Builders of automated welding cells need a six-axis arc welding robot that they can buy complete with stand and torch, and set into cells of their own design. It welds small steel assemblies on tables 700 to 900 mm high, two shifts a day, inside a fence, at 5 to 40 °C, among spatter and grinding dust. The cell builder brings the wire feeder and torch hose, and needs a place on the arm to carry them. The robot bolts to a concrete floor.

A separate controller cabinet exists already. It supplies three-phase 200 V, 24 V DC and 5 V DC. The robot must still know its position after a power cut or with its cables unplugged, and its internal wiring must be replaceable with the robot standing.

The maker has machining, grinding, sheet-metal, welding, moulding, painting and assembly shops, and regular suppliers of castings, forgings, extrusions, plastics, drives and electronics.

| Target | Value |
|---|---|
| Yearly volume | 400 |
| Payload at the tool face, torch included | 6 kg |
| Tool face | ISO 9409-1-40-4-M6 |
| Reach, base axis to wrist centre | at least 1,200 mm |
| Turn about the base | at least 300° |
| Wrist travel with the torch on: roll, bend, twist | at least 320°, 240°, 360° |
| Speed of base, shoulder and elbow | at least 80°/s |
| Speed of the wrist axes | at least 200°/s |
| Repeatability | ±0.1 mm |
| Height, forearm level | at most 1,750 mm |
| Fixed foot with plugs, cables aside | at most 700 × 600 mm |
| Mass with stand and torch | at most 300 kg |
| Loss of control at full speed | mechanical stops alone halt base, shoulder and elbow |
| Torch | 1.2 mm wire, 250 A |

## Design

**Keeping the elbow's load off the shoulder**

I start with the arm's weight, because it sizes everything below it. My estimates are 14.5 kg for the elbow housing, 9 kg for the forearm, 3 kg for the wrist and 27.5 kg for the lower arm with its linkage. I choose 460 mm from shoulder to elbow and 690 mm from elbow to wrist, with the forearm's axis 110 mm above the elbow.

The obvious layout puts the elbow's motor and reducer at the elbow. They weigh 12.3 kg. With the arm stretched out level, the shoulder then carries three loads:

- the weight hung at the elbow: 32.5 kg × 9.81 × 0.46 m = 147 N m, plus about 62 N m for the lower arm itself;
- the drive: 12.3 × 9.81 × 0.46 = 55.5 N m;
- the forearm's own moment about the elbow, about 110 N m.

That is 374 N m before anything accelerates. Instead I put the elbow drive on the turret, opposite the shoulder drive, and lead its motion up through a crank and a rod. Crank and housing tail are both 210 mm long and the rod is 460 mm, so they form a parallelogram. The forearm's moment now goes down the rod into the turret, and the shoulder holds only 209 N m.

The price is travel. Near a dead centre the rod force runs away, so I limit the angle between crank and arm to 25° to 155°. At either end a peak of 1,000 N m gives 1,000 / (0.21 × sin 25°) = 11.3 kN. Going on to 15° would give 18.4 kN. The elbow therefore never straightens, and the reach is 200 + 1,144 = 1,344 mm.

**One drive, three times**

Base, shoulder and elbow share one drive: an 800 W servo of 3.8 N m and a 141 to 1 cycloidal reducer. At 75% efficiency it gives 3.8 × 141 × 0.75 = 402 N m; I rate it at 400. A motor of half that torque would give 201 N m, less than the shoulder's static load. At 110°/s the motor turns at 2,585 rpm of its 3,000. The reducers' own bearings carry turret, lower arm and crank, with a ball bearing between the last two; the elbow itself turns on two taper roller bearings. Nine M10 screws hold each output by friction: 9 × 25 kN × 0.15 × 0.040 m = 1,350 N m, above the 1,000 N m peak.

The swivel motor stands in a well on the base axis, which keeps the turret low but leaves no hole for cables. The harness therefore lies in a ring-shaped room round the well, as a rolling loop at 176 mm radius in a polypropylene guide. It rolls through ±170° instead of twisting.

**A wrist fed by wires, not shafts**

The wrist motors could sit behind the elbow and drive through nested shafts. That would fill the roll axis, so I put both in the forearm and pass only an 8 mm bundle through the hollow roll reducer and shaft. A liner with a 16 mm bore keeps it off the reducer's input. Belts lead to strain wave reducers, and a pair of mitre gears turns the last axis through the corner.

| Axis | Motor | Reduction with belt | Rated | Static need |
|---|---|---|---|---|
| Roll | 200 W | 110 | 34 N m | 11.2 N m |
| Bend | 100 W | 100 | 22 N m | 11.2 N m |
| Twist | 100 W | 50 | 11 N m | 7.7 N m |

Roll and bend carry 60 N at √(100² + 128²) = 162 mm plus the wrist itself. The twist figure puts the whole 60 N at the torch's offset of 128 mm. The reducer limits the roll axis; on the other two, motor and reducer give nearly the same.

**Castings, shafts and plates**

Most large pieces are hollow, with bosses and curved walls. At 400 a year sand patterns suit them, with 1.2° of draft and 3 mm of stock on machined faces. A welded turret would need many formed plates and a stress relief before its shoulder seats are bored. I cast base and turret in grey iron, where mass does little harm, and finish both shoulder seats in one holding. The crank is ductile iron. Lower arm, rod, elbow housing, forearm and wrist body are A356-T6, because their weight is lifted.

The rod's shank lies behind its eyes to clear the shoulder hub, so it bends as well as pulls. At its screw holes I get about 85 MPa at the peak force, against a yield of about 165. In the elbow housing I estimate 85 MPa at the rod's ear and 105 at the lug's root, both still to be tested. Fatigue isn't covered: sand-cast A356-T6 endures about 60 MPa reversed, less at a notch, so the stresses of a welding cycle must be worked out and weak sections thickened.

Pins and shafts are turned from tempered 42CrMo4, with ground seats where bearings or seals run. The stand is laser-cut S235, welded, and its top is ground afterwards so that the robot doesn't rock. The peak torque of both shoulder-level drives alone, without the arm's thrust, tilts the stand with 2,000 N m, or 2,000 / (2 × 0.28 m) = 3.6 kN on each of the two M16 floor anchors that hold it down. The thrust must be added before the anchors are chosen.

The stand is 350 mm high, which puts the shoulder 900 mm above the floor, at table height. Raising it by 250 mm would break the height limit.

**Wires, memory and service**

Two plugs of different shell size enter a box behind the base, so power and signals can't be swapped. A board on the turret holds two lithium cells, each behind a diode, which keep the encoders counting without the cabinet. A hatch in the turret's deck gives a hand the way to the loop's clips, and split bushes let the harness come out with the robot standing. The roll housing has a pad with four M8 threads for the feeder or hose support. Their weight isn't in my sums yet, so its limit must be worked out.

Assembly runs upward: stand, base, loop guide, turret with its swivel reducer, lower arm with the crank already inside, then the two side drives. The elbow housing, rod, forearm and wrist follow. Belts go on over open pulley sides and are tensioned by motors in slots. Wiring, covers and torch come last.

**Check against the brief**

- Volume: the processes suit 400 a year; not costed.
- Payload: met for holding; every axis holds 6 kg at the tool face within its rated torque. Life over two shifts a day isn't shown and must be worked out from the cycle's torques.
- Tool face: met, four M6 on a 40 mm circle, 25 mm recess.
- Reach: met, 1,344 mm.
- Tables: met; with the nozzle 338 mm below it, the wrist centre works 138 to 338 mm above the shoulder and reaches at least 1,093 mm out from it.
- Base turn: met, 340°.
- Wrist travel: roll met, 360°; bend and twist missed with the torch on. The bare flange has 360°, 270° and 400°. With the wrist bent down, the torch meets the forearm from about 137° of twist, and at zero twist it blocks about the last 50° of bend. A hose needs more room still. The controller must fence this zone off until a new holder sets torch and hose further out from the tool face; how far must be worked out, and roll and bend get a longer lever to carry.
- Speeds: met; 85°/s at the base, 90°/s at the shoulder, 110°/s at the elbow, 240°/s or more at the wrist.
- Repeatability: to be tested.
- Height: met, 1,547 mm.
- Foot: met, 622 × 536 mm with the plugs.
- Mass: met on estimate. My allowance is 160 + 72 + 1 = 233 kg; adding up the links gives 184 + 72 + 1 = 257 kg.
- Stops: missed while a motor still drives; met by the sum at the base only with its motor switched off, to be tested. Its pin and buffer take 74 J. At the elbow's 110°/s the stretched arm and rotor would hold about 108 J, so I limit the base to 85°/s in its amplifier, where they hold 108 × (85 / 110)² = 64 J. A motor that still drives adds 400 × 0.018 / 0.15 = 48 J at its rated torque while the pin gives its 18 mm, and 64 + 48 = 112 J is more than the stop takes. An overtravel switch trips 1.8° before the pin, only 21 ms at full speed, so whether the motor is off and braking starts in time must be tested. The brief counts on the stops alone, so the base needs a stronger pin and a buffer with more stroke. Shoulder and elbow have 60 J blocks, to be tested, and no switch. At peak torque the shoulder's motor adds 1,000 × 0.008 / 0.126 = 63 J and the elbow's 48 J to the energy of motion, so both need stronger blocks with more stroke.
- Torch: 1.2 mm wire met; 250 A to be tested. The copper neck carries it at 3.2 A/mm² in its threads, the brass tip holder at about 4.7 beside its gas holes.
- Supply voltages and position memory: met; cell life to be tested.
- Wiring change on the standing robot: provided for, to be tried.
- Temperature, dust and spatter: to be tested.

Four more weak spots remain. At the peak rod force the rod's pin joints stay closed only above about 59 kN of clamping. A torque wrench scatters by about a fifth, and a joint that opens can break its pin and drop the forearm, so I plan 59 / 0.8 = 74 kN and size the joint for the wrench's high side, 74 × 1.2 = 89 kN. The pin's thread then carries 89,000 / 167 = 533 MPa, about 620 with the twist of tightening, and the spacer between the bearings about 600 at its ends, against a yield of about 750. The pin's head is 6 mm thick, because 4 mm would see 417 MPa in shear, where it yields at about 430. A common 30 mm washer would press the aluminium ear with 199 MPa, above its yield of 165; a hardened one of 40 × 6 mm brings that to about 130. On the ear's other side the rod's pull adds to the clamping, and the edge gets (89,000 + 59,000) / 970 = 153 MPa. That is only 7% under an estimated yield, and 74 kN leaves nothing for settling, so the ear needs a wider seat and the clamping a new sum. The nut has its full height, since a thin one holds only about 84 kN. The tightening torque must still be proved. With the arm far forward and down, the robot can reach its own base, so controller limits must prevent it. The harness between deck and arm is 670 mm long, and I estimate that the worst pose needs 663; 7 mm is too little to spare, so it must be made longer. Crank and rod have no guards and rely on the cell's fence. Whoever teaches the robot stands inside it, so both need guards where they close on the arm; whether these fit beside the harness must still be tried. The model below still lacks these guards, the new torch holder, the stronger stops, the ear's wider seat and the longer harness, and all five hold up the release.

design.py (build123d, millimetres) builds the pieces and their assembly, and ends with product, the parts list, where each made piece names the folder of its shop programs. Its other words: bodies: what moves as one, the first standing still; joins: how the copies of a body hold; joints: a tree, each at 0 in the pose drawn; loops: pins that close a linkage; couples: gears, screws, belts and cables; order: each copy with the way it comes from, and how far; show: about six seconds of the product at work; stands: false if it is held, hung or bolted down; mounted: what a wall, door or bench holds; yearly: how many are made in a year; spec: the ratings, loads, sizes and flows of such a product; drives: what moves each axis; tools: tool points with their payload; harnesses: wires and cables with their ends, holds and runs, cut to length. Part 1 of 5:

FILE: design.py
"""Six-axis arc welding robot with a parallel link, 6 kg payload, on its pedestal and with its torch."""

import functools
import math
from typing import NamedTuple

from build123d import *


UP, DOWN, FAR, NEAR, REAR, FRONT = (0, 0, 1), (0, 0, -1), (0, 1, 0), (0, -1, 0), (1, 0, 0), (-1, 0, 0)
PITCH = {3: 0.5, 4: 0.7, 5: 0.8, 6: 1, 8: 1.25, 10: 1.5, 12: 1.75, 16: 2}
CLEARANCE = {3: 3.4, 4: 4.5, 5: 5.5, 6: 6.6, 8: 9, 10: 11, 12: 13.5, 16: 18}
DRAFT = 1.2  # degrees, on all sand castings
SLOPE = math.tan(math.radians(DRAFT))
STOCK = 3  # on cast faces that are machined
LEAD_IN = 0.6  # chamfer at the mouth of every seat
RING_GRIP, CUP_GRIP = 0.015, 0.05  # a seat is bored smaller by so much for a ball bearing (N7) and for a taper bearing's cup (R7)
DOWEL_GRIP = 0.02  # an undersize dowel reamer cuts the hole that keeps the pin


class Holes(NamedTuple):
    """Like holes: their mouths, the way out of the metal, and how they are cut (drill, tap, ream or bore)."""
    at: list
    out: tuple
    d: float
    depth: float
    kind: str = "drill"
    seat: tuple = ()  # counterbore or spot face over the mouth: diameter, height
    through: bool = False
    fine: float = 0  # pitch of a fine thread


class Pad(NamedTuple):
    """A machined face: its middle, the way it looks, and its extent along x, y and z."""
    at: tuple
    out: tuple
    size: tuple


class Slot(NamedTuple):
    """A milled slot: the middles of its round ends on its floor, the way out of the metal, its width and its depth."""
    start: tuple
    end: tuple
    out: tuple
    width: float
    depth: float


def facing(at, out):
    """A plane through a point that looks along out."""
    return Plane(origin=at, x_dir=FAR if abs(out[0]) > 0.1 else REAR, z_dir=out)


def ring(at, out, pcd, count, start=0):
    """The points of a bolt circle."""
    return [tuple((facing(at, out).location * p).position) for p in PolarLocations(pcd / 2, count, start).local_locations]


def polar(radius, turn, z=0):
    return tuple(Vector(radius, 0, z).rotate(Axis.Z, turn))


def belt_centres(length, teeth_a, teeth_b):
    """Centre distance of two pulleys in a belt of that pitch length."""
    free, step = length - BELT_PITCH * (teeth_a + teeth_b) / 2, BELT_PITCH * (teeth_a - teeth_b) / math.pi
    return (free + math.sqrt(free ** 2 - 2 * step ** 2)) / 4


def buffer_seat(turn, x, y, z):
    """The seat of a buffer block that is met by a link's face at x, when that link leans back by so many degrees."""
    side = math.copysign(1, x)
    return Rot(0, turn, 0) * facing((x + side * BLOCK_H, y, z), (-side, 0, 0)).location


def buffer_taps(seat):
    return Holes([tuple((seat * Pos(x, y)).position) for x, y, _ in BLOCK_BOLTS.at], tuple(seat.z_axis.direction), 5, 9, "tap")


def behind(seat, *corners):
    """Corners of a side view, each given along a buffer's seat and into the metal under it."""
    return [(p.X, p.Z, 2) for p in ((seat * Pos(0, along, -depth)).position for along, depth in corners)]


def carrier_holes(at, out):
    """The threads and the dowel's hole that take a main reducer's carrier."""
    dowel, *bolts = ring(at, out, CARRIER_PCD, CARRIER_BOLTS + 1)
    return Holes(bolts, out, 10, 23, "tap"), dowel_hole(dowel, out, CARRIER_DOWEL)


def grease_outlet(at, out, turn):
    """The pocket in a carrier's seat, and the ways from it to a plug in the hub's side, between two of the carrier's screws."""
    side = (Vector(ring(at, out, 2, 1, turn)[0]) - at).normalized()
    mouth, well = Vector(at) - Vector(out) * OUTLET_DEPTH + side * NECK_R, Vector(at) - Vector(out) * SUMP_DEPTH + side * PASSAGE_PCD / 2
    return (Holes([at], out, SUMP_D, SUMP_DEPTH), Holes([tuple(well)], out, OUTLET_WAY_D, OUTLET_DEPTH + 1), outlet_tap(tuple(mouth), tuple(side)),
            Holes([tuple(mouth)], tuple(side), OUTLET_WAY_D, NECK_R - PASSAGE_PCD / 2))


def outlet_tap(at, out):
    return Holes([at], out, 10, 12, "tap", fine=1)


def dowel_hole(at, out, dowel, grip=0):
    return Holes([at], out, dowel[0] - grip, dowel[1] / 2 + 1, "ream")


# Outlines are lists of (x, z) or (x, z, corner radius). Turned profiles are lists of (diameter, z) or (diameter, z, chamfer; negative for a radius).

# ---- Axes
MOUNT_Z = 350  # the mounting face over the floor
SHOULDER_X, SHOULDER_Z = -200, 550
ARM_LENGTH, ARM_LEAN = 460, 2  # shoulder to elbow, and the rod likewise; degrees back
CRANK_LENGTH, CRANK_DIP = 210, 3  # the crank, and the elbow housing's tail likewise; degrees down
ROLL_Z, FOREARM_LENGTH, FLANGE_REACH = 110, 690, 100
TAIL_X, TAIL_Z = CRANK_LENGTH * math.cos(math.radians(CRANK_DIP)), -CRANK_LENGTH * math.sin(math.radians(CRANK_DIP))
ARM_BACK, ARM_FORWARD, LINK_SHUT, LINK_OPEN = 85, 155, 25, 155  # the lower arm's range from upright, and that of its angle with the crank
OVERRUN = 0.5  # degrees from the end of those ranges to the buffers
BLOCK_L, BLOCK_W, BLOCK_H, BLOCK_PLATE = 60, 24, 30, 4  # buffer blocks of both: each takes 60 J in 8 mm, at 15 kN
BLOCK_BOLTS = Holes([(0, s * 18, BLOCK_PLATE) for s in (1, -1)], UP, CLEARANCE[5], BLOCK_PLATE, seat=(10, BLOCK_H - BLOCK_PLATE), through=True)
BLOCK_SEAT = BLOCK_L / 2 + 2  # half the length of a block's seat
ZERO_PIN, ZERO_KEY = 6, 4  # an encoder is set to zero with a pin through two holes, or a key in two slots, across its joint
CARRIER_DOWEL, TURRET_DOWEL, BOX_DOWEL, WRIST_DOWEL = (12, 40), (8, 20), (6, 16), (4, 10)  # diameter and length
# Where a spigot centres, a diamond pin sets the angle alone; it is pressed in with its lands along the bolt circle
DIAMOND_LAND, DIAMOND_PLAY, DIAMOND_FLANK = 0.2, 0.02, 30  # the lands' share of the diameter, the head's play, the flanks in degrees

# ---- Main drives, along z from the reducer's output face toward the motor; cycloidal reducer size 42 and 130 mm servo flange
CARRIER_D, CARRIER_L, CARRIER_PCD, CARRIER_BOLTS, CARRIER_SEAT, CARRIER_RECESS = 110, 60, 80, 9, 50, 3
CASE_D, CASE_START, CASE_SPIGOT_D, CASE_END = 136, 5, 128, 58
CASE_FLANGE_D, CASE_SEAT, CASE_BACK, CASE_PCD, CASE_BOLTS = 159, 32, 48, 147, 12
CORD, CORD_ROOM = 2, 1.5  # the O-rings that close the grease room, squeezed by a quarter
CASE_RING_Z, CASE_RING_BORE, OUTPUT_RING_BORE, OUTPUT_GROOVE_W = 53, CASE_SPIGOT_D - 2 * CORD_ROOM, 99, 3
INPUT_D, INPUT_START, INPUT_SEAT = 34, 20, 27
MOTOR_FACE, HOUSING_D, GREASE_END, GREASE_Z, PORT_TURN = 80, 184, 69, 64, 15
# Grease is pumped in on the motor's side. It drives the old grease through the reducer, into a pocket in the carrier's seat and out by the opened plug there
PASSAGE_PCD, PASSAGE_D, SUMP_D, SUMP_DEPTH, OUTLET_WAY_D, OUTLET_DEPTH = 50, 8, 60, 4, 6, 12


class Servo(NamedTuple):
    """An AC servo motor; lengths run back from its flange face."""
    square: float
    corner_d: float
    flange: float
    stator: float
    brake: float
    length: float
    cap: float
    spigot_d: float
    spigot_l: float
    pcd: float
    screw: int
    shaft_d: float
    shaft_l: float


MAIN_SERVO = Servo(130, 162, 12, 62, 92, 132, 92, 110, 5, 145, 8, 19, 40)
ROLL_SERVO = Servo(60, 80, 6, 58, 88, 110, 58, 50, 3, 70, 4, 11, 25)
WRIST_SERVO = Servo(40, 54, 5, 52, 80, 100, 39, 30, 2.5, 46, 4, 8, 19.5)
SHAFT_END_TAP = Holes([(0, 0, -MAIN_SERVO.shaft_l)], DOWN, 6, 14, "tap")
HOUSING_SEAT = MOTOR_FACE - 7
MOTOR_RING_SEAT = MAIN_SERVO.spigot_d + 5.5
MOTOR_BORES = [(MOTOR_RING_SEAT, MOTOR_FACE), (MOTOR_RING_SEAT, MOTOR_FACE - CORD_ROOM), (MAIN_SERVO.spigot_d, MOTOR_FACE - CORD_ROOM, 0.3),
               (MAIN_SERVO.spigot_d, GREASE_END), (CASE_SPIGOT_D, GREASE_END), (CASE_SPIGOT_D, CASE_BACK, 1)]
MOTOR_HOUSING = [(CASE_FLANGE_D + 2, CASE_SEAT + 1, LEAD_IN), (HOUSING_D, CASE_SEAT + 1, 1), (HOUSING_D, MOTOR_FACE, -8), *MOTOR_BORES, (CASE_FLANGE_D + 2, CASE_BACK)]
HOUSING_BOLTS = Holes(ring((0, 0, HOUSING_SEAT), UP, CASE_PCD, CASE_BOLTS, PORT_TURN), UP, CLEARANCE[6], HOUSING_SEAT - CASE_BACK, seat=(11, 7), through=True)
HOUSING_MOTOR_TAPS = Holes(ring((0, 0, MOTOR_FACE), UP, MAIN_SERVO.pcd, 4, 45 - PORT_TURN), UP, 8, 20, "tap")
GREASE_PORT = Holes([(0, HOUSING_D / 2 - 2, GREASE_Z)], FAR, 10, 11, "tap", seat=(14, 2), fine=1)  # the inlet, M10x1
GREASE_WAY = Holes(GREASE_PORT.at, FAR, 5, (HOUSING_D - CASE_SPIGOT_D) / 2 - 1, through=True)
SWIVEL_D, SWIVEL_SEAT, SWIVEL_PILOT_D, SWIVEL_PCD, SWIVEL_COUNT = 220, 76, 174, 198, 8
SWIVEL_FLANGE = [MOTOR_BORES[-1], (SWIVEL_D, CASE_BACK, 1), (SWIVEL_D, SWIVEL_SEAT, 1), (SWIVEL_PILOT_D - 0.06, SWIVEL_SEAT), (SWIVEL_PILOT_D - 0.06, MOTOR_FACE, LEAD_IN), *MOTOR_BORES[:-1]]
SWIVEL_BOLTS = Holes(ring((0, 0, CASE_BACK), DOWN, SWIVEL_PCD, SWIVEL_COUNT, 22.5), DOWN, CLEARANCE[10], SWIVEL_SEAT - CASE_BACK, through=True)
SWIVEL_DOWEL = dowel_hole((-SWIVEL_PCD / 2, 0, SWIVEL_SEAT), UP, TURRET_DOWEL, DOWEL_GRIP)
SWIVEL_CASE_TAPS = Holes(ring((0, 0, CASE_BACK), DOWN, CASE_PCD, CASE_BOLTS), DOWN, 6, 16, "tap")
SWIVEL_MOTOR_TAPS = Holes(ring((0, 0, MOTOR_FACE), UP, MAIN_SERVO.pcd, 4, 45), UP, 8, 20, "tap")
SWIVEL_PORT_TURN = 90 - PORT_TURN  # the grease inlet, reached down the well beside the motor
SWIVEL_PORT = Holes([polar(75.5, SWIVEL_PORT_TURN, MOTOR_FACE)], UP, 10, 13, "tap", fine=1)
SWIVEL_WAY_TAP = Holes([polar(SWIVEL_D / 2, SWIVEL_PORT_TURN, GREASE_Z)], polar(1, SWIVEL_PORT_TURN), 6, 8, "tap")
SWIVEL_WAY = Holes(SWIVEL_WAY_TAP.at, SWIVEL_WAY_TAP.out, 5, (SWIVEL_D - CASE_SPIGOT_D) / 2, through=True)

# ---- Base, from the middle of the mounting face
FOOT_X, FOOT_Y, FOOT_BULGE, FOOT_H = 216, 178, 262, 20
FOOT_OUTLINE = [(FOOT_X, -FOOT_Y, 14), (FOOT_X, FOOT_Y, 14), (0, FOOT_BULGE, 380), (-FOOT_X, FOOT_Y, 14), (-FOOT_X, -FOOT_Y, 14), (0, -FOOT_BULGE, 380)]
FOOT_BOLTS = [(sx * 180, sy * 170) for sx in (1, -1) for sy in (1, -1)]
FOOT_DOWELS = [(-150, 0), (0, 150)]
BASE_R, BASE_H, BASE_WALL, BASE_FLOOR = 210, 105, 9, 20
RELIEF_R, RELIEF_DEPTH = 130, 5
RIB_COUNT, RIB_T, RIB_TOP, RIB_END, RIB_TOE = 8, 12, 66, 162, 34  # ribs from the boss across the floor: their level at the boss, their outer radius and level there
BOSS_R, SWIVEL_Z = 62, 69  # the boss under the first reducer
BOX_W, BOX_H, BOX_Z, BOX_L, BOX_WALL, BOX_PLATE = 170, 90, 50, 96, 5, 3
BOX_X = FOOT_X + 1
BOX_SCREWS = [(sy * 76, sz * 36) for sy in (1, -1) for sz in (1, -1)]
BOX_WINDOW = (108, 56)
BOX_FEET, BOX_FOOT_T = [(sy * 66, sz * 21) for sy in (1, -1) for sz in (1, -1)], 10  # the box stands on two dowels and is screwed down by four feet inside, so it stays when its plate comes off
BOX_DOWELS = BOX_SCREWS[::3]
SWITCH_R, POST_H, SWITCH_HOLES, SWITCH_SLIDE, SWITCH_FACE_D, SWITCH_GAP = 123, 133, 34, 5, 8, 1  # the overtravel switch on its post; it is slid in its slots until it trips alike at both ends
# The stop pin stands in a socket and leans over in a polyurethane ring: its head gives 18 mm for 74 J, at 8 kN
STOP_R, STOP_TURN, POT_R, POT_TOP, BUFFER_D, BUFFER_L = 150, -45, 50, 100, 80, 40
STOP_PIN_D, STOP_END_D, STOP_HEAD_D, STOP_PIN_L, STOP_FOOT_Z, STOP_SOCKET = 25, 20, 14, 144, 26, 8
STOP_PIN = [(0, 0), (STOP_END_D, 0, 2), (STOP_END_D, 10), (STOP_PIN_D, 24), (STOP_PIN_D, 104), (STOP_HEAD_D, 124), (STOP_HEAD_D, STOP_PIN_L, 1.5), (0, STOP_PIN_L)]
# On the turret: the dog's milled flank is clear of the switch's face up to 170.2 degrees and trips it by its middle, at 172.1; the lug meets the pin at 173.9
STOP_LUG_W, STOP_LUG_ROOT, STOP_LUG_Z, DOG_W, DOG_H = 18, 40, (153, 181), 34, 10
LOOP_R, LOOP_CLIP_Z = 176, 25  # the harness's loop round axis 1
FENDER_D, FENDER_THROW, FENDER_T = 276, 22, 8  # an eccentric flange over the stop lug braces it, and leads the loop gently past it
TRUNK_D, ARM_BUNDLE_D, WRIST_BUNDLE_D = 15, 11, 8  # bores of the harness clips
CLIP_REACH = {TRUNK_D: 17, ARM_BUNDLE_D: 14, WRIST_BUNDLE_D: 13}  # from the bundle to the clip's screw
CLIP_WALL, CLIP_LEGS, CLIP_W = 2.3, 1.6, 12
FLOOR_CLIP_TURN, LOOP_TURN = 26, 38  # where the loop's clips on base and turret stand, in degrees from the rear: both under the hatch
CLIP_R = LOOP_R - CLIP_REACH[TRUNK_D]
LOOP_SCREW = polar(CLIP_R, FLOOR_CLIP_TURN)[:2]
# The loop rolls in a welded polypropylene guide that stands in the base: its lower leg lies on the floor, its bend leans on the wall, which hides the running gap and the turning drum,
# and its upper leg, where it is longest, is borne by the shelf. Angles count from the rear
GUIDE_T, GUIDE_IN_R, GUIDE_R, GUIDE_Z, GUIDE_TOP, GUIDE_ARCH_Z = 3, 166, 190, 24, 182, 106
GUIDE_TURN, GUIDE_SPAN, GUIDE_SHELF_TURN, GUIDE_SHELF_SPAN = 146, 224, -45, 80  # the middles and lengths of floor and shelf
GUIDE_SCREW_R, GUIDE_TAB_W, GUIDE_TABS = 152, 18, [k * 360 / RIB_COUNT for k in range(-2, 3)]
SWIVEL_ZERO_Y, ZERO_RIB_TOP = 220, 96
BASE_PADS = [Pad((0, 0, 0), DOWN, (2 * BOX_X + 8, 476, 0)), Pad((0, 0, SWIVEL_Z + CARRIER_RECESS), UP, (130, 130, 0)), Pad((BOX_X, 0, BOX_Z - 2), REAR, (0, BOX_W + 10, BOX_H + 14)),
             Pad((SWITCH_R, 0, POST_H), UP, (24, 56, 0))]
BASE_BOLTS = Holes([(x, y, FOOT_H - 2) for x, y in FOOT_BOLTS], UP, CLEARANCE[16], FOOT_H - 2, seat=(34, 4), through=True)
BASE_DOWELS = Holes([(x, y, 0) for x, y in FOOT_DOWELS], DOWN, 12, 12, "ream")
BASE_DRAINS = Holes([polar(115, 360 / RIB_COUNT * (k + 0.5), RELIEF_DEPTH) for k in range(RIB_COUNT)], DOWN, 6, BASE_FLOOR - RELIEF_DEPTH, through=True)
BASE_RECESS = Holes([(0, 0, SWIVEL_Z + CARRIER_RECESS)], UP, CARRIER_D, CARRIER_RECESS, "bore")
BASE_CARRIER_TAPS, BASE_CARRIER_DOWEL = carrier_holes((0, 0, SWIVEL_Z), UP)
BASE_SUMP = Holes([(0, 0, SWIVEL_Z)], UP, SUMP_D, SUMP_DEPTH)
BASE_OUTLET = outlet_tap((0, 0, RELIEF_DEPTH), DOWN)  # the old grease drains into a can, which is put in through the pedestal's window
BASE_OUTLET_WAY = Holes(BASE_OUTLET.at, DOWN, PASSAGE_D, SWIVEL_Z - SUMP_DEPTH - RELIEF_DEPTH, through=True)
BASE_BOX_TAPS = Holes([(BOX_X, y, BOX_Z + z) for y, z in BOX_FEET], REAR, 6, 13, "tap")
BASE_BOX_DOWELS = [dowel_hole((BOX_X, y, BOX_Z + z), REAR, BOX_DOWEL, DOWEL_GRIP / 2) for y, z in BOX_DOWELS]  # a lighter press in grey iron
# The harness's earth ring has a bolt of its own in the base, on the milled pad, which is masked from paint like the box's face on it
BASE_EARTH_TAP, EARTH_RING_T = Holes([(BOX_X, 65, BOX_Z)], REAR, 6, 15, "tap"), 1
BASE_POT = Holes([polar(STOP_R, STOP_TURN, POT_TOP)], UP, BUFFER_D, BUFFER_L, "bore")
BASE_STOP_ROOM = Holes([polar(STOP_R, STOP_TURN, POT_TOP - BUFFER_L)], UP, 38, POT_TOP - BUFFER_L - STOP_FOOT_Z - STOP_SOCKET)
BASE_STOP_SOCKET = Holes([polar(STOP_R, STOP_TURN, STOP_FOOT_Z)], UP, STOP_END_D + 1, 0, seat=(STOP_END_D + 1, STOP_SOCKET))
BASE_ZERO = Holes([(0, SWIVEL_ZERO_Y, ZERO_RIB_TOP)], UP, ZERO_PIN, 12, "ream")
BASE_SWITCH_TAPS = Holes([(SWITCH_R, s * SWITCH_HOLES / 2, POST_H) for s in (1, -1)], UP, 4, 10, "tap")
BASE_CLIP_TAP = Holes([(*LOOP_SCREW, LOOP_CLIP_Z)], UP, 5, 10, "tap", seat=(30, 5))
BASE_GUIDE_TAPS = Holes([polar(GUIDE_SCREW_R, GUIDE_TURN + turn, GUIDE_Z) for turn in GUIDE_TABS], UP, 5, 10, "tap", seat=(24, 5))
BASE_HOLES = [BASE_BOLTS, BASE_DOWELS, BASE_DRAINS, BASE_RECESS, BASE_CARRIER_TAPS, BASE_CARRIER_DOWEL, BASE_BOX_TAPS, BASE_POT, BASE_STOP_ROOM, BASE_STOP_SOCKET, BASE_SWITCH_TAPS, BASE_CLIP_TAP, BASE_ZERO,
              *BASE_BOX_DOWELS, BASE_EARTH_TAP, BASE_GUIDE_TAPS, BASE_SUMP, BASE_OUTLET, BASE_OUTLET_WAY]

# ---- Connector box and its plate, along z from the base's pad; x across, y up
BOX_PADS = [Pad((0, 0, 0), DOWN, (BOX_W + 4, BOX_H + 4, 0)), Pad((0, 0, BOX_L), UP, (BOX_W + 4, BOX_H + 4, 0))]
BOX_BOLTS = Holes([(x, y, BOX_FOOT_T) for x, y in BOX_FEET], UP, CLEARANCE[6], BOX_FOOT_T, seat=(12, STOCK), through=True)
# A hole takes one dowel; the other lies in a slot that points at the first
BOX_DOWEL_HOLE, BOX_DOWEL_SLIDE, BOX_DOWEL_PLAY = dowel_hole((*BOX_DOWELS[0], 0), DOWN, BOX_DOWEL), 1, 0.05
BOX_DOWEL_SLOT = Slot(*[tuple(Vector(*BOX_DOWELS[1], BOX_DOWEL_HOLE.depth) + Vector(BOX_DOWELS[1]).normalized() * s * BOX_DOWEL_SLIDE) for s in (-1, 1)],
                      DOWN, BOX_DOWEL[0] + BOX_DOWEL_PLAY, BOX_DOWEL_HOLE.depth)
BOX_PLATE_TAPS = Holes([(x, y, BOX_L) for x, y in BOX_SCREWS], UP, 6, 15, "tap")
EARTH_BOSS_X = 14.5 - BOX_W / 2  # the inner face of the rib that gives the outer earth bolt its thread
EARTH_TAP = Holes([(EARTH_BOSS_X - 12, 5, 42)], FRONT, 6, 12, "tap", seat=(20, 4), through=True)  # for the site's earth lead alone; its spot face is masked from paint
RATING_PLATE, RATING_PLATE_Z = (100, 40, 0.8), 62  # on top of the box; its lettering is left off
SOCKET_L, SOCKET_T, PLUG_L = 20, 3, 84


class Shell(NamedTuple):
    """A MIL-DTL-5015 receptacle: its place on the plate, its flange, its screws' square and thread, and its own thread."""
    at: tuple
    flange: float
    square: float
    screw: int
    d: float


POWER_SHELL, SIGNAL_SHELL = SHELLS = Shell((-38, -6), 57.2, 44.5, 4, 50.8), Shell((38, -6), 50.8, 39.7, 3, 44.5)  # sizes 32 and 28, so that neither plug fits the other's socket
SOCKET_TAPS = [Holes(ring((*shell.at, BOX_PLATE), UP, shell.square * math.sqrt(2), 4, 45), UP, shell.screw, BOX_PLATE, "tap", through=True) for shell in SHELLS]

# ---- Pedestal
PEDESTAL_W, PEDESTAL_WALL, PEDESTAL_FLOOR, PEDESTAL_TOP = 400, 6, 15, 19.5  # the top is ground flat after welding
PEDESTAL_H = MOUNT_Z - PEDESTAL_TOP
TOP_FRONT, TOP_REAR, TOP_SIDE, TOP_CORNER = -222, 315, 268, 40
TOP_OUTLINE = [(x + dx * TOP_CORNER, s * (TOP_SIDE - dy * TOP_CORNER)) for s in (-1, 1) for x, dx, dy in ((TOP_FRONT, 0, 1), (TOP_FRONT, 1, 0), (TOP_REAR, -1, 0), (TOP_REAR, 0, 1))[::-s]]
HAND_HOLE_D, ANCHOR_WAY_D = 240, 40  # the floor anchors lie inside, each under a way for drill and socket
ANCHORS = [(sx * 140, sy * 140) for sx in (1, -1) for sy in (1, -1)]
WALL_WINDOW = (220, 60, 200)  # width, sill and head of the opening in the far wall, through which the anchors are retightened
TOP_TAPS = Holes([(x, y, PEDESTAL_TOP) for x, y in FOOT_BOLTS], UP, 16, PEDESTAL_TOP, "tap", through=True)
TOP_DOWELS = Holes([(x, y, PEDESTAL_TOP) for x, y in FOOT_DOWELS], UP, 12 - DOWEL_GRIP, PEDESTAL_TOP, "ream", through=True)

# ---- Turret, from the middle of the mounting face
RIM_R, RIM_Z, RIM_TOP, SKIRT_R, SKIRT_TOP = 228, 100, 119, 212, 110
DRUM_R, DRUM_TOP, TURRET_WALL, CEILING = 205, 249, 6, 238
WELL_R, WELL_RING_R, WELL_RING_H = 84, 111, 30
WELL_Z = SWIVEL_Z + SWIVEL_SEAT
WELL_WINDOW = (84, 50, 207)  # width, height and level of the way for the swivel motor's plugs
OUTPUT_Y = 80  # the output faces of the shoulder's two reducers
CHEEK_IN, CHEEK_PLATE, CHEEK_OUT, CHEEK_R, LEDGE_Z = 85, 110, 140, 96, 448
CHEEK_SEAT = OUTPUT_Y + CASE_SEAT
CHEEK_FOOT = [(-149, CEILING + 2), (84, CEILING + 2)]
CHEEK_CORNER_X = -12
CHEEK_BOX = [(-148, CEILING - 6), (92, CEILING - 6), (CHEEK_CORNER_X, 414, 20), (CHEEK_CORNER_X, LEDGE_Z, 12), (-265, LEDGE_Z, 12)]
CHEEK_ROOM = [(-136, CEILING - 10), (82, CEILING - 10), (-4, 384, 10), (-58, 384, 10), (-58, LEDGE_Z - 10, 10), (-247, LEDGE_Z - 10, 8)]
CHEEK_BOLT_SPOTS = [(x, z) for x in (-148, -63) for z in (291, 391)]
BATTERY_X, BATTERY_Z, BATTERY_W, BATTERY_H, BATTERY_DEPTH, COVER_WALL = 212, 184, 124, 114, 27, 4
BATTERY_SCREWS = [(sx * 56, sy * 38) for sx in (1, -1) for sy in (1, -1)]
BOARD_W, BOARD_H, BOARD_T, BOARD_LIFT, BOARD_DROP = 84, 72, 1.6, 4, 12  # its plug is at the top, so that its leads pass over the loop's guide
BOARD_SCREWS = [(sx * 37, sy * 31) for sx in (1, -1) for sy in (1, -1)]
CELL_X, CELL_Y, CELL_PEGS = -24, (18, -1), ((2.75, 6), (49.23, -6))  # two AA holders
RIM_BOLT = polar(220, -44)[:2]
DECK_HOLE = (-125, -66)  # where the arm's bundle comes up between the cheeks
HATCH_X, HATCH_SIDE, HATCH_R, HATCH_RIM, HATCH_Z, HATCH_T = 96, 126, 194, 14, 245.5, 3  # the flat cover on the rear of the deck
HATCH_SCREWS = [(x, s * y) for x, y in ((103, 50), (122, 119), (178, 58)) for s in (1, -1)]
CLIP_LEDGE_Z, CLIP_LEDGE_T = 198, 11  # the ledges for the harness's clips, under the hatch
ARM_STOP_X, ARM_STOP_Y, ARM_STOP_Z = 46, 70, 126  # the lower arm's stop lug: its half width, and where it meets the buffers
SHOULDER_STOPS = [Pos(SHOULDER_X, 0, SHOULDER_Z) * buffer_seat(s * (limit + OVERRUN), s * ARM_STOP_X, ARM_STOP_Y, ARM_STOP_Z) for s, limit in ((1, ARM_BACK), (-1, ARM_FORWARD))]
CHEEK_STOP = [*behind(SHOULDER_STOPS[1], (-BLOCK_SEAT, 0), (BLOCK_SEAT, 0), (24, 30)), *behind(SHOULDER_STOPS[0], (-24, 30), (-BLOCK_SEAT, 0), (BLOCK_SEAT, 0))]  # inside the far cheek
CHEEK_STOP_POCKET, CHEEK_STOP_POCKET_W = [behind(seat, (s * 25, 30))[0][:2] for s, seat in zip((1, -1), SHOULDER_STOPS)], 26  # keeps its section even
SHOULDER_ZERO_R = 104
TURRET_PADS = [Pad((BATTERY_X, 0, BATTERY_Z), REAR, (0, BATTERY_W + 8, BATTERY_H + 5)),
               *[Pad((SHOULDER_X, s * CHEEK_SEAT, SHOULDER_Z), (0, s, 0), (184, 0, 184)) for s in (-1, 1)], Pad((-23, 0, WELL_Z), DOWN, (276, 230, 0))]
TURRET_PILOT = Holes([(0, 0, WELL_Z)], DOWN, SWIVEL_PILOT_D, 6, "bore")
TURRET_RING_TAPS = Holes(ring((0, 0, WELL_Z), DOWN, SWIVEL_PCD, SWIVEL_COUNT, 22.5), DOWN, 10, 20, "tap")
TURRET_RING_DOWEL = dowel_hole((-SWIVEL_PCD / 2, 0, WELL_Z), DOWN, TURRET_DOWEL)
CHEEK_BORES = [Holes([(SHOULDER_X, s * CHEEK_SEAT, SHOULDER_Z)], (0, s, 0), CASE_D, CHEEK_SEAT - CHEEK_IN, "bore", through=True) for s in (-1, 1)]  # H7, finished in line
CHEEK_RING_TAPS = [Holes(ring(bore.at[0], bore.out, CASE_PCD, CASE_BOLTS), bore.out, 6, 16, "tap") for bore in CHEEK_BORES]
CHEEK_TAPS = [Holes([(x, s * (CHEEK_OUT - 1.5), z) for x, z in CHEEK_BOLT_SPOTS], (0, s, 0), 12, 17, "tap", seat=(28, 3), through=True) for s in (-1, 1)]
CHEEK_CABLE_HOLES = [Holes([(SHOULDER_X, s * CHEEK_OUT, 416)], (0, s, 0), 36, TURRET_WALL, through=True) for s in (-1, 1)]
CORNER_TAPS = Holes([(CHEEK_CORNER_X - 2, s * 104, 426) for s in (-1, 1)], REAR, 12, 20, "tap", seat=(24, 6))
LIFT_X, LIFT_Y, LIFT_PAD_Z, LIFT_PAD_R = -28, 125, 458, 15  # each lifting eye stands on a pad, where its ring turns clear of the cheek
EYE_TAPS = Holes([(LIFT_X, s * LIFT_Y, LIFT_PAD_Z - STOCK) for s in (-1, 1)], UP, 10, 20, "tap", seat=(26, 5))
RIM_SEAT = Holes([(*RIM_BOLT, RIM_TOP - 5)], UP, 22, 0, seat=(22, 5))
RIM_TAP = Holes([(*RIM_BOLT, RIM_Z)], DOWN, 10, RIM_TOP - 5 - RIM_Z, "tap", through=True)
BATTERY_TAPS = Holes([(BATTERY_X, y, BATTERY_Z + z) for y, z in BATTERY_SCREWS], REAR, 4, 9, "tap")
BOARD_TAPS = Holes([(BATTERY_X, y, BATTERY_Z - BOARD_DROP + z) for y, z in BOARD_SCREWS], REAR, 3, 8, "tap")
BATTERY_WAY = Holes([(BATTERY_X, 0, BATTERY_Z + 38)], REAR, 18, BATTERY_X - DRUM_R + TURRET_WALL, through=True)
DECK_WAY = Holes([(*DECK_HOLE, DRUM_TOP)], UP, 25, DRUM_TOP - CEILING, through=True)
LEDGE_TAPS = Holes([polar(CLIP_R, s * LOOP_TURN, CLIP_LEDGE_Z) for s in (1, -1)], UP, 5, CLIP_LEDGE_T, "tap", through=True)
HATCH_PAD = Pad((HATCH_X + 54, 0, HATCH_Z), UP, (112, 2 * DRUM_R, 0))
HATCH_TAPS = Holes([(x, y, HATCH_Z) for x, y in HATCH_SCREWS], UP, 4, HATCH_Z - CEILING, "tap", through=True)
RIM_ZERO = Holes([(0, SWIVEL_ZERO_Y, RIM_Z)], DOWN, ZERO_PIN, RIM_TOP - RIM_Z - 4, "ream", through=True)
DOG_FLANKS = [Slot(*[(x - SWITCH_R, s * (DOG_W / 2 + 6), WELL_Z + DOG_H + 1) for x in (-17, 6)], DOWN, 12, DOG_H + 1) for s in (1, -1)]
CHEEK_ZERO = Holes([(SHOULDER_X, CHEEK_IN + 14, SHOULDER_Z + SHOULDER_ZERO_R)], FAR, ZERO_PIN, 14, "ream", through=True)  # in an ear on the far cheek: the lower arm stands upright
TURRET_HOLES = [TURRET_PILOT, TURRET_RING_TAPS, *CHEEK_BORES, *CHEEK_RING_TAPS, *CHEEK_TAPS, *CHEEK_CABLE_HOLES, CORNER_TAPS, EYE_TAPS, RIM_SEAT, RIM_TAP, BATTERY_TAPS, BOARD_TAPS, BATTERY_WAY,
                DECK_WAY, LEDGE_TAPS, HATCH_TAPS, TURRET_RING_DOWEL, RIM_ZERO, CHEEK_ZERO, *map(buffer_taps, SHOULDER_STOPS)]
COVER_LUG, NOTCH_W = 5, 9  # cast covers are screwed down in milled notches, on a bead of sealant that is left off
BATTERY_COVER_BOLTS = Holes([(x, y, COVER_LUG) for x, y in BATTERY_SCREWS], UP, CLEARANCE[4], COVER_LUG, through=True)

# ---- Lower arm, from the shoulder, z toward the elbow
ARM_SIDE, ARM_WALL, HUB_R, NECK_R = 55, 8, 78, 62
HUB_Y = OUTPUT_Y + CARRIER_RECESS
ARM_BEAM = [(-60, 0, 12), (58, 0, 12), (52, 370, 12), (-53, 370, 12)]
FORK_IN, FORK_OUT, FORK_R, CROTCH_Z = 38, 70, 50, 372
ARM_HEAD = [(-63, 332, 16), (59, 332, 16)]
SLOT_NEAR, SLOT_FAR = 18, 46  # the crank's slot
SLOT_LOW, SLOT_TOP, SLOT_WALL = 76, 215, 14
LEVER_Y, LEVER_T, LEVER_ROOT_R, LEVER_END_R = 21, 22, 42, 29  # the crank
LEVER_TAPER = math.atan2(LEVER_ROOT_R, CRANK_LENGTH) - math.asin(LEVER_END_R / math.hypot(LEVER_ROOT_R, CRANK_LENGTH))
# The crank's flanks end on a buffer at the top of its slot and on one on the arm's heel
LINK_STOPS = [buffer_seat(limit + s * (OVERRUN - math.degrees(LEVER_TAPER)), s * LEVER_ROOT_R * math.cos(LEVER_TAPER), LEVER_Y + LEVER_T / 2, 166) for s, limit in ((-1, LINK_SHUT), (1, LINK_OPEN))]
HEEL_PAD = behind(LINK_STOPS[1], (BLOCK_SEAT, 0), (BLOCK_SEAT, 18), (-BLOCK_SEAT, 18), (-BLOCK_SEAT, 0))
HEEL = [(-62, -36), *behind(LINK_STOPS[1], (BLOCK_SEAT, 22), (-BLOCK_SEAT - 3, 21), (-BLOCK_SEAT - 3, -3)), (46, -54)]
EYE_RELIEF_X, EYE_RELIEF_Y, EYE_RELIEF_L = 45, 32, 130  # a recess in the rear wall lets the rod's eyes follow through the buffers' stroke
LINK_ZERO_R, LINK_ZERO = 114, (18, 12)  # the pin holes' angles from the arm and from the crank: they meet at 30 degrees
ARM_WINDOW = (-16, 268, 44, 66)  # x, z, width, height, under the side cover
ARM_COVER_Z, ARM_COVER_L, ARM_COVER_W, ARM_COVER_DEPTH = 208, 220, (114, 104), 21
ARM_COVER_LIP = (12, 3)  # round its open foot: width and height
ARM_COVER_SCREWS = [(20, -15), (20, 17)]
ARM_CLIP_X, ARM_CLIP_Z = -16, (135, 200)
ELBOW_BEARING, ROD_BEARING = (25, 47, 15, 11.5, 15), (17, 40, 13.25, 11, 12)  # 32005 and 30203: bore, outside, width over all, of the cup, of the cone
SUPPORT_BEARING = (30, 55, 13)  # 6006
ELBOW_CAP_D, ELBOW_CAP_PCD, CAP_T = 70, 58, 6
ARM_PADS = [Pad((0, -HUB_Y, 0), NEAR, (130, 0, 130)), Pad((0, -ARM_SIDE - 1, ARM_COVER_Z), NEAR, (100, 0, ARM_COVER_L)),
            *[Pad((0, s * FORK_OUT, ARM_LENGTH), (0, s, 0), (80, 0, 80)) for s in (-1, 1)]]
ARM_RECESS = Holes([(0, -HUB_Y, 0)], NEAR, CARRIER_D, CARRIER_RECESS, "bore")
ARM_CARRIER_TAPS, ARM_CARRIER_DOWEL = carrier_holes((0, -OUTPUT_Y, 0), NEAR)
ARM_OUTLET = grease_outlet((0, -OUTPUT_Y, 0), NEAR, 198)  # like the crank's, it is reached from the front between the cheeks
ARM_SUPPORT_BORE = Holes([(0, SLOT_NEAR, 0)], FAR, SUPPORT_BEARING[1] - RING_GRIP, SUPPORT_BEARING[2], "bore")
ARM_SUPPORT_RELIEF = Holes([(0, SLOT_NEAR - SUPPORT_BEARING[2], 0)], FAR, 46, 11, through=True)  # a puller's hooks reach behind the bearing
FORK_BORES = [Holes([(0, s * FORK_OUT, ARM_LENGTH)], (0, s, 0), ELBOW_BEARING[1], FORK_OUT - FORK_IN, "bore", through=True) for s in (-1, 1)]
FORK_TAPS = [Holes(ring(bore.at[0], bore.out, ELBOW_CAP_PCD, 4, 45), bore.out, 4, 12, "tap") for bore in FORK_BORES]
NIPPLE_Z, GREASE_SLANT = 390, 15
NIPPLE_TAPS = [Holes([(0, s * (FORK_OUT - 2.5), NIPPLE_Z)], (0, s, 0), 6, 8, "tap", seat=(14, 3)) for s in (-1, 1)]
# from each nipple to the room between seal and bearing, drilled from the fork's gap
FORK_WAYS = [Holes([(0, s * 48, ARM_LENGTH - ELBOW_BEARING[1] / 2 + 0.7)], tuple(Vector(UP).rotate(Axis.X, s * GREASE_SLANT)), 4, 48.5) for s in (-1, 1)]
ARM_COVER_TAPS = Holes([(x, -ARM_SIDE - 1, ARM_COVER_Z + z) for x, z in ARM_COVER_SCREWS], NEAR, 5, ARM_WALL + 1, "tap", through=True)
ARM_CLIP_TAPS = Holes([(ARM_CLIP_X - CLIP_REACH[ARM_BUNDLE_D], -ARM_SIDE - 1, z) for z in ARM_CLIP_Z], NEAR, 5, ARM_WALL + 1, "tap", through=True)
ARM_LUG_Y, STOP_WALL = ARM_STOP_Y + BLOCK_W / 2, 16
ARM_ZEROS = [Holes([(0, ARM_LUG_Y, SHOULDER_ZERO_R)], FAR, ZERO_PIN, 14, "ream"),
             Holes([tuple(Vector(0, ARM_LUG_Y, LINK_ZERO_R).rotate(Axis.Y, LINK_ZERO[0]))], FAR, ZERO_PIN, ARM_LUG_Y - SLOT_FAR, "ream", through=True)]
ARM_HOLES = [ARM_RECESS, ARM_CARRIER_TAPS, ARM_CARRIER_DOWEL, ARM_SUPPORT_BORE, ARM_SUPPORT_RELIEF, *FORK_BORES, *FORK_TAPS, *NIPPLE_TAPS, *FORK_WAYS, ARM_COVER_TAPS, ARM_CLIP_TAPS,
             *ARM_ZEROS, *map(buffer_taps, LINK_STOPS), *ARM_OUTLET]
ARM_COVER_BOLTS = Holes([(x, y, ARM_COVER_DEPTH - 4) for x, y in ARM_COVER_SCREWS], UP, CLEARANCE[5], ARM_COVER_DEPTH - 4, seat=(11, 5), through=True)

# ---- Crank, from the shoulder along x; z runs from its inner face toward its reducer
CRANK_H = HUB_Y - LEVER_Y
JOURNAL_HEAD_D, JOURNAL_HEAD_L, JOURNAL_L = 38, 30, 75
PIVOT_SEAT_D, PIVOT_SEAT_Y, PIVOT_BOSS_R, PIVOT_BOSS_Y = 41, 27, 22, 51  # on crank and tail: the seat of the rod spacer's flange, and the boss under the nut
PIVOT_WASHER = (17.5, 40, 6)  # bore, outside and thickness: it spreads up to 89 kN over the aluminium ear
CRANK_PADS = [Pad((88, 0, 0), DOWN, (310, 130, 0)), Pad((0, 0, CRANK_H), UP, (130, 130, 0)), Pad((CRANK_LENGTH, 0, PIVOT_BOSS_Y - LEVER_Y), UP, (48, 48, 0))]
CRANK_HOLES = [Holes([(0, 0, CRANK_H)], UP, CARRIER_D, CARRIER_RECESS, "bore"), Holes([(0, 0, CRANK_H - CARRIER_RECESS)], UP, JOURNAL_HEAD_D + 1, JOURNAL_HEAD_L, "bore"),
               Holes([(0, 0, CRANK_H - CARRIER_RECESS - JOURNAL_HEAD_L)], UP, SUPPORT_BEARING[0], CRANK_H - CARRIER_RECESS - JOURNAL_HEAD_L, "bore", through=True),
               *carrier_holes((0, 0, CRANK_H - CARRIER_RECESS), UP),
               Holes([CRANK_PADS[2].at], UP, ROD_BEARING[0], PIVOT_BOSS_Y - PIVOT_SEAT_Y, "ream", through=True),
               Holes([polar(LINK_ZERO_R, -LINK_ZERO[1], LEVER_T)], UP, ZERO_PIN, LEVER_T, "ream", through=True)]
CRANK_SEAT = Holes([(CRANK_LENGTH, 0, PIVOT_SEAT_Y - LEVER_Y)], DOWN, PIVOT_SEAT_D, 0, seat=(PIVOT_SEAT_D, PIVOT_SEAT_Y - LEVER_Y))
CRANK_OUTLET = grease_outlet((0, 0, CRANK_H - CARRIER_RECESS), UP, 162)
# The journal is a light press in the crank and slides in its bearing; it is drawn out by the thread in its head
CRANK_JOURNAL = [(0, 0.2), (JOURNAL_HEAD_D, 0.2, 1), (JOURNAL_HEAD_D, JOURNAL_HEAD_L, 0.5), (30.02, JOURNAL_HEAD_L), (30.02, OUTPUT_Y - LEVER_Y), (29.98, OUTPUT_Y - LEVER_Y + 1), (29.98, JOURNAL_L, 1), (0, JOURNAL_L)]
PULLER_TAP = Holes([(0, 0, 0.2)], DOWN, 10, 18, "tap")

# ---- Link rod, from its lower pivot, and the pivots' pieces
EYE_R, EYE_SIDE, ROD_DEPTH, ROD_SIDE, SEAL_W = 31, 19, 31, 14, 7
EYE_WEB = (ROD_BEARING[2] - EYE_SIDE, EYE_SIDE - SEAL_W - 1 - ROD_BEARING[2])  # the shoulder between the two cups
ROD_CAP_D, ROD_CAP_PCD, ROD_CAP_T = 60, 50, 10
ROD_STEP, ROD_STEP_Z, ROD_STEP_L = 7, 210, 15  # above the place where it passes the shoulder's hub, the shank steps forward
ROD_PAD_Z, ROD_PAD_L, ROD_PAD_W, ROD_PAD_T, ROD_PAD_SCREWS = 90, 104, 20, 6, (48, 88)
ROD_PADS = [Pad((0, s * EYE_SIDE, z), (0, s, 0), (68, 0, 68)) for s in (-1, 1) for z in (0, ARM_LENGTH)]
ROD_CAP_TAPS = Holes([p for z in (0, ARM_LENGTH) for p in ring((0, -EYE_SIDE, z), NEAR, ROD_CAP_PCD, 4, 45)], NEAR, 4, 10, "tap")
ROD_PAD_BOLTS = Holes([(ROD_DEPTH - 0.7, 0, z) for z in ROD_PAD_SCREWS], REAR, CLEARANCE[5], ROD_DEPTH - 0.7, seat=(11, 3), through=True)
ROD_PAD_FACE = Pad((1, 0, ROD_PAD_Z + 1), FRONT, (0, 2 * ROD_SIDE, ROD_PAD_L + 4))
# Grease goes in between each eye's cups, and the old leaves by the vent screw in the cap
ROD_NIPPLE_TAPS = [Holes([tuple(Vector(0, sum(EYE_WEB) / 2, z) + out * EYE_R)], tuple(out), 6, 6, "tap") for z, out in ((0, Vector(REAR).rotate(Axis.Y, 10)), (ARM_LENGTH, Vector(REAR).rotate(Axis.Y, 125)))]
ROD_WAYS = [Holes(tap.at, tap.out, 2.5, EYE_R - ROD_BEARING[1] / 2 + 3, through=True) for tap in ROD_NIPPLE_TAPS]
ROD_HOLES = [Holes([(0, -EYE_SIDE, z) for z in (0, ARM_LENGTH)], NEAR, ROD_BEARING[1] - CUP_GRIP, EYE_WEB[0] + EYE_SIDE, "bore"),
             Holes([(0, EYE_WEB[0], z) for z in (0, ARM_LENGTH)], NEAR, ROD_BEARING[1] - 6, EYE_WEB[1] - EYE_WEB[0], through=True),
             Holes([(0, EYE_SIDE, z) for z in (0, ARM_LENGTH)], FAR, ROD_BEARING[1] - CUP_GRIP, EYE_SIDE - EYE_WEB[1], "bore"), ROD_CAP_TAPS, ROD_PAD_BOLTS]
ROD_PAD_TAPS = Holes([(z - ROD_PAD_Z, 0, ROD_PAD_T) for z in ROD_PAD_SCREWS], UP, 5, ROD_PAD_T, "tap", through=True)
ROD_PIN_GRIP, ROD_PIN_L, ROD_PIN_HEAD = EYE_SIDE + PIVOT_BOSS_Y + PIVOT_WASHER[2], 98, 6  # the grip takes in the nut's washer
ROD_PIN_FLATS = [Pad((s * 11, 0, -ROD_PIN_HEAD / 2), (s, 0, 0), (0, 16, ROD_PIN_HEAD + 2)) for s in (1, -1)]  # for a 22 mm spanner, while the nut is tightened
ROD_PIN = [(0, -ROD_PIN_HEAD), (26, -ROD_PIN_HEAD, 0.5), (26, 0), (16.99, 0), (16.99, ROD_PIN_GRIP - 5), (16, ROD_PIN_GRIP - 4), (16, ROD_PIN_L, 1), (0, ROD_PIN_L)]
ROD_PIN_THREAD = (16, 1.5, ROD_PIN_L, ROD_PIN_GRIP - 1.5)  # diameter, pitch, from, to
ROD_SPACER_L, ROD_SPACER_FLANGE = PIVOT_SEAT_Y - EYE_WEB[1] - ROD_BEARING[2], PIVOT_SEAT_Y - EYE_SIDE - 1

ROD_SPACER = [(17.1, 0, 0.3), (PIVOT_SEAT_D - 1, 0, 0.3), (PIVOT_SEAT_D - 1, ROD_SPACER_FLANGE, 0.3), (25, ROD_SPACER_FLANGE), (25, ROD_SPACER_L, LEAD_IN), (17.1, ROD_SPACER_L, 0.3)]
CONE_SPACER_L = EYE_WEB[1] - EYE_WEB[0] + 2 * (ROD_BEARING[2] - ROD_BEARING[4])  # nominal; lapped at assembly for the pair's preload, so that the nut clamps through steel
CONE_SPACER = [(17.1, 0, 0.3), (23, 0, 0.3), (23, CONE_SPACER_L, 0.3), (17.1, CONE_SPACER_L, 0.3)]
CAGE_ROOM = 37.5  # a 30203's cage needs 37
ROD_CAP = [(CAGE_ROOM, -1.5), (39.9, -1.5, 0.4), (39.9, 0), (ROD_CAP_D, 0), (ROD_CAP_D, ROD_CAP_T, 1), (0, ROD_CAP_T), (0, ROD_PIN_HEAD + 1), (CAGE_ROOM, ROD_PIN_HEAD + 1)]
ROD_CAP_VENT = Holes([(0, 0, ROD_CAP_T)], UP, 4, 3, "tap", through=True)
ROD_CAP_BOLTS = Holes(ring((0, 0, 4), UP, ROD_CAP_PCD, 4, 45), UP, CLEARANCE[4], 4, seat=(7.5, ROD_CAP_T - 4), through=True)
LUG_SIDE, ELBOW_SPACER_L = 36, 11
ELBOW_PIN_L = 2 * (LUG_SIDE + ELBOW_SPACER_L + ELBOW_BEARING[2])
# The elbow pin slides through cones, spacers and lug, and its nut clamps them together
ELBOW_PIN_HEAD, ELBOW_PIN_HEXAGON, ELBOW_PIN_FLATS, ELBOW_PIN_END = 8, 5, 27, ELBOW_PIN_L + 8
ELBOW_PIN = [(0, -ELBOW_PIN_HEAD), (31, -ELBOW_PIN_HEAD, 0.5), (31, 0), (24.99, 0), (24.99, ELBOW_PIN_L - 4.5), (20, ELBOW_PIN_L - 2.5), (20, ELBOW_PIN_END, 0.8), (0, ELBOW_PIN_END)]
ELBOW_PIN_THREAD = (20, 1, ELBOW_PIN_END, ELBOW_PIN_L - 0.5)
ELBOW_SPACER = [(25.1, 0, 0.3), (32, 0, LEAD_IN), (32, ELBOW_SPACER_L, LEAD_IN), (25.1, ELBOW_SPACER_L, 0.3)]
SHIM_T = 0.5  # nominal; chosen at assembly for the bearings' preload
ELBOW_CAP_SPIGOT = FORK_OUT - ELBOW_PIN_L / 2 - SHIM_T
ELBOW_CAP = [(41, -ELBOW_CAP_SPIGOT), (46.92, -ELBOW_CAP_SPIGOT, LEAD_IN), (46.92, 0), (ELBOW_CAP_D, 0), (ELBOW_CAP_D, CAP_T, 1.5), (0, CAP_T), (0, 2), (41, 2)]
ELBOW_CAP_VENT = Holes([(0, 0, CAP_T)], UP, 4, 4, "tap", through=True)  # opened while grease is pumped in
ELBOW_CAP_BOLTS = Holes(ring((0, 0, 2.5), UP, ELBOW_CAP_PCD, 4, 45), UP, CLEARANCE[4], 2.5, seat=(7.5, CAP_T - 2.5), through=True)

# ---- Belts: 3 mm pitch and 6 wide; length, teeth of the driven pulley, teeth of the motor's
BELT_PITCH, BELT_W, BELT_BACK, BELT_LAND, PULLEY_W, PULLEY_HUB = 3, 6, 0.8, 0.38, 9, 5
ROLL_BELT, BEND_BELT, TWIST_BELT = (201, 44, 32), (390, 30, 24), (525, 24, 24)
ROLL_MOTOR_Y, BEND_MOTOR_X, TWIST_MOTOR_X = (belt_centres(*belt) for belt in (ROLL_BELT, BEND_BELT, TWIST_BELT))

# ---- Elbow housing, from the elbow, x toward its tail
CASING_FRONT, CASING_FRONT_WALL, CASING_WALL, CASING_RIM = -78, 12, 7, 12
# x, half width, bottom, top, the lower bevel's width and height, the upper bevel
CASING_ROWS = [(CASING_FRONT - STOCK - 1, 68, 42, 179, 33, 33, 33), (-32, 85, 53, 184, 9, 9, 22), (45, 85, 53, 186, 9, 9, 22), (125, 85, 15, 186, 30, 40, 22),
               (160, 85, 15, 186, 30, 40, 22), (176, 85, 24, 186, 23, 31, 22), (250, 85, 24, 186, 23, 31, 22), (266, 79, 24, 186, 23, 31, 22), (275, 64, 28, 186, 20, 27, 22)]
HOOD_SLANT, HOOD_TOP, HOOD_SIDE, HOOD_REAR, HOOD_NOSE, HOOD_R, HOOD_EDGE_R = 24, 187, 81, 272, 8, 55, 22
HOOD_PLANE = Plane(origin=(0, 0, 186), x_dir=Vector(REAR).rotate(Axis.Y, HOOD_SLANT), z_dir=Vector(UP).rotate(Axis.Y, HOOD_SLANT))
HOOD_OPENING = (42, 274, 70)  # from, to and half width in the slanted face
HOOD_SCREWS = [(u, s * 36) for u in (28, 284) for s in (1, -1)]
HOOD_BOLTS = Holes([(u, v, 7) for u, v in HOOD_SCREWS], UP, CLEARANCE[5], 7, through=True)
HOOD_SEATS, HOOD_NOTCHES = (Holes(at, UP, 11, 0, seat=(11, 12)) for at in (HOOD_BOLTS.at[:2], HOOD_BOLTS.at[2:]))
LUG_R, LUG_HUB_R, LUG_SLOT = 42, 22, 12
LUG_FOOT, LUG_BLEND, LUG_RUN_OUT = [(58.5, 47), (-58, 58)], 40, (115, 20)  # the rear flank takes the rod's thrust, and runs into the sloping floor with a radius
# The rod pushes the tail's ear with up to 11.3 kN, from one side. The ear is blended into a thicker floor, which runs on to the lug, and two ribs lead its moment to the side walls
EAR_FOOT, EAR_SIDES, EAR_BLEND, EAR_END_BLEND = (TAIL_X + 42, TAIL_X - 56), (LEVER_Y + 1, 49), 5, 14
EAR_FLOOR = [(30, 10), (280, 10), (280, 37), (172, 37), (126, 30, 30), (64, 62, 20), (45, 62), (30, 58)]
EAR_RIBS, EAR_RIB_T, EAR_RIB_Z = (172, 232), 9, (41, 58)  # their tops rise from the near side, where the harness passes, to the far one
SHELF_Z, SHELF_T, SHELF_WEB = 66, 13, 8  # the roll motor's shelf
SHELF_SCREWS = [(x, s * 15) for x in (98, 136) for s in (1, -1)]
CASING_CLIPS = [(150, -30, 40), (120, -8, ROLL_Z - WRIST_BUNDLE_D / 2 - CLIP_WALL)]  # the bundle's x and y, and the level of each clip's post
POST_R, POST_FEED = 9, (108, 126)  # the posts' feet; between these x the thicker floor reaches across to the taller post, and feeds it
# hollow strain wave unit size 20, along z from its seat toward the forearm
HOLLOW_FLANGE_D, HOLLOW_FLANGE_T, HOLLOW_PCD, HOLLOW_BOLTS, HOLLOW_BODY_D, HOLLOW_DEPTH = 95, 8, 84, 12, 74, 25.5
HOLLOW_OUT_Z, HOLLOW_OUT_D, HOLLOW_OUT_PCD, HOLLOW_OUT_BOLTS = 19, 62, 46, 8
HOLLOW_PILOT_D, HOLLOW_PILOT_L = 56, 3
HOLLOW_BORE, HOLLOW_SHAFT_D, HOLLOW_IN_Z, HOLLOW_IN_D, HOLLOW_IN_PCD = 21, 26, -31.5, 34, 27.5
TUBE_D, TUBE_L, TUBE_PCD = 132, 178, 112
TUBE_SCREW_TURNS = (45, 135, 205, 335)  # all four lie in line with the opening under the hood
CASING_PADS = [Pad((CASING_FRONT, 0, ROLL_Z), FRONT, (0, 144, 144)), *[Pad((0, s * LUG_SIDE, 0), (0, s, 0), (50, 0, 50)) for s in (-1, 1)]]
CASING_BORE = Holes([(CASING_FRONT, 0, ROLL_Z)], FRONT, HOLLOW_BODY_D, CASING_FRONT_WALL + 2, "bore", through=True)
CASING_UNIT_TAPS = Holes(ring(CASING_BORE.at[0], FRONT, HOLLOW_PCD, HOLLOW_BOLTS), FRONT, 3, 9, "tap")
CASING_TUBE_BOLTS = Holes([ring(CASING_BORE.at[0], REAR, TUBE_PCD, 1, turn)[0] for turn in TUBE_SCREW_TURNS], FRONT, CLEARANCE[8], CASING_FRONT_WALL + 2, through=True)
BACK_FACE_D, CASING_BACK_FACES = 70, [ring((CASING_FRONT + CASING_FRONT_WALL, 0, ROLL_Z), REAR, 58, 1, turn)[0] for turn in TUBE_SCREW_TURNS]  # the seats of those four screws, inside
CASING_PIN_BORE = Holes([(0, -LUG_SIDE, 0)], NEAR, ELBOW_BEARING[0], 2 * LUG_SIDE, "ream", through=True)
CASING_TAIL_BORE = Holes([(TAIL_X, PIVOT_BOSS_Y, TAIL_Z)], FAR, ROD_BEARING[0], PIVOT_BOSS_Y - PIVOT_SEAT_Y, "ream", seat=(2 * PIVOT_BOSS_R + 2, 5), through=True)
CASING_TAIL_SEAT = Holes([(TAIL_X, PIVOT_SEAT_Y, TAIL_Z)], NEAR, PIVOT_SEAT_D, 0, seat=CRANK_SEAT.seat)
CASING_SHELF = Pad((117, 42, SHELF_Z), UP, (66, 54, 0))
CASING_SHELF_TAPS = Holes([(x, ROLL_MOTOR_Y + y, SHELF_Z) for x, y in SHELF_SCREWS], UP, 6, SHELF_T, "tap", through=True)
CASING_DRAINS = Holes([(x, -4, CASING_ROWS[3][2]) for x in (131, 154)], DOWN, 6, CASING_WALL, "tap", through=True)  # the two screws under the belly close these
CASING_CLIP_TAPS = [Holes([(x, y - CLIP_REACH[d], z)], UP, 5, 10, "tap", seat=(24, 5)) for (x, y, z), d in zip(CASING_CLIPS, (ARM_BUNDLE_D, WRIST_BUNDLE_D))]
CASING_HOOD_TAPS = Holes([tuple(HOOD_PLANE.from_local_coords(p)) for p in HOOD_SCREWS], tuple(HOOD_PLANE.z_dir), 5, 11, "tap")
CASING_HOLES = [CASING_BORE, CASING_UNIT_TAPS, CASING_TUBE_BOLTS, CASING_PIN_BORE, CASING_TAIL_BORE, CASING_TAIL_SEAT, CASING_SHELF_TAPS, *CASING_CLIP_TAPS, CASING_HOOD_TAPS, CASING_DRAINS]
BRACKET_T, BRACKET_W, BRACKET_END, ROLL_MOTOR_X = 12, 60, 146, -22  # the roll motor's bracket, a length of extruded angle; it clears the cast wall at the end of its slots
BRACKET_FRONT, BRACKET_TOP = ROLL_MOTOR_X - BRACKET_T, ROLL_Z + BRACKET_W / 2

# ---- Roll axis, along z from the elbow housing's front face
ROLL_BEARING, ROLL_BEARING_Z, ROLL_SEAL_W = (65, 90, 13), 152, 10  # 6913; the reducer's own bearing carries the shaft's other end, and sets it lengthwise
ROLL_END, ROLL_PILOT_D, ROLL_BORE, ROLL_SEAT_D = TUBE_L + 2, 34, 22, ROLL_BEARING[1] - RING_GRIP
ROLL_HOUSING = [(HOLLOW_FLANGE_D + 0.04, 0, LEAD_IN), (TUBE_D, 0, 0.5), (TUBE_D, TUBE_L, -10), (ROLL_SEAT_D, TUBE_L, 1), (ROLL_SEAT_D, ROLL_BEARING_Z - 0.5), (84, ROLL_BEARING_Z - 0.5),
                (84, 14, 1), (HOLLOW_FLANGE_D + 0.04, 14)]
ROLL_HOUSING_TAPS = Holes([polar(TUBE_PCD / 2, -turn) for turn in TUBE_SCREW_TURNS], DOWN, 8, 20, "tap")
FEEDER_PAD = Pad((TUBE_D / 2 - 4, 0, 80), REAR, (0, 50, 100))  # on the far side, for the user's wire feeder or hose support
FEEDER_TAPS = Holes([(FEEDER_PAD.at[0], s * 14, z) for s in (1, -1) for z in (45, 115)], REAR, 8, 14, "tap")
ROLL_ZERO = Slot((TUBE_D / 2 - 10, 0, TUBE_L + 3), (TUBE_D / 2 - 10, 0, TUBE_L - 8), REAR, ZERO_KEY, 10)
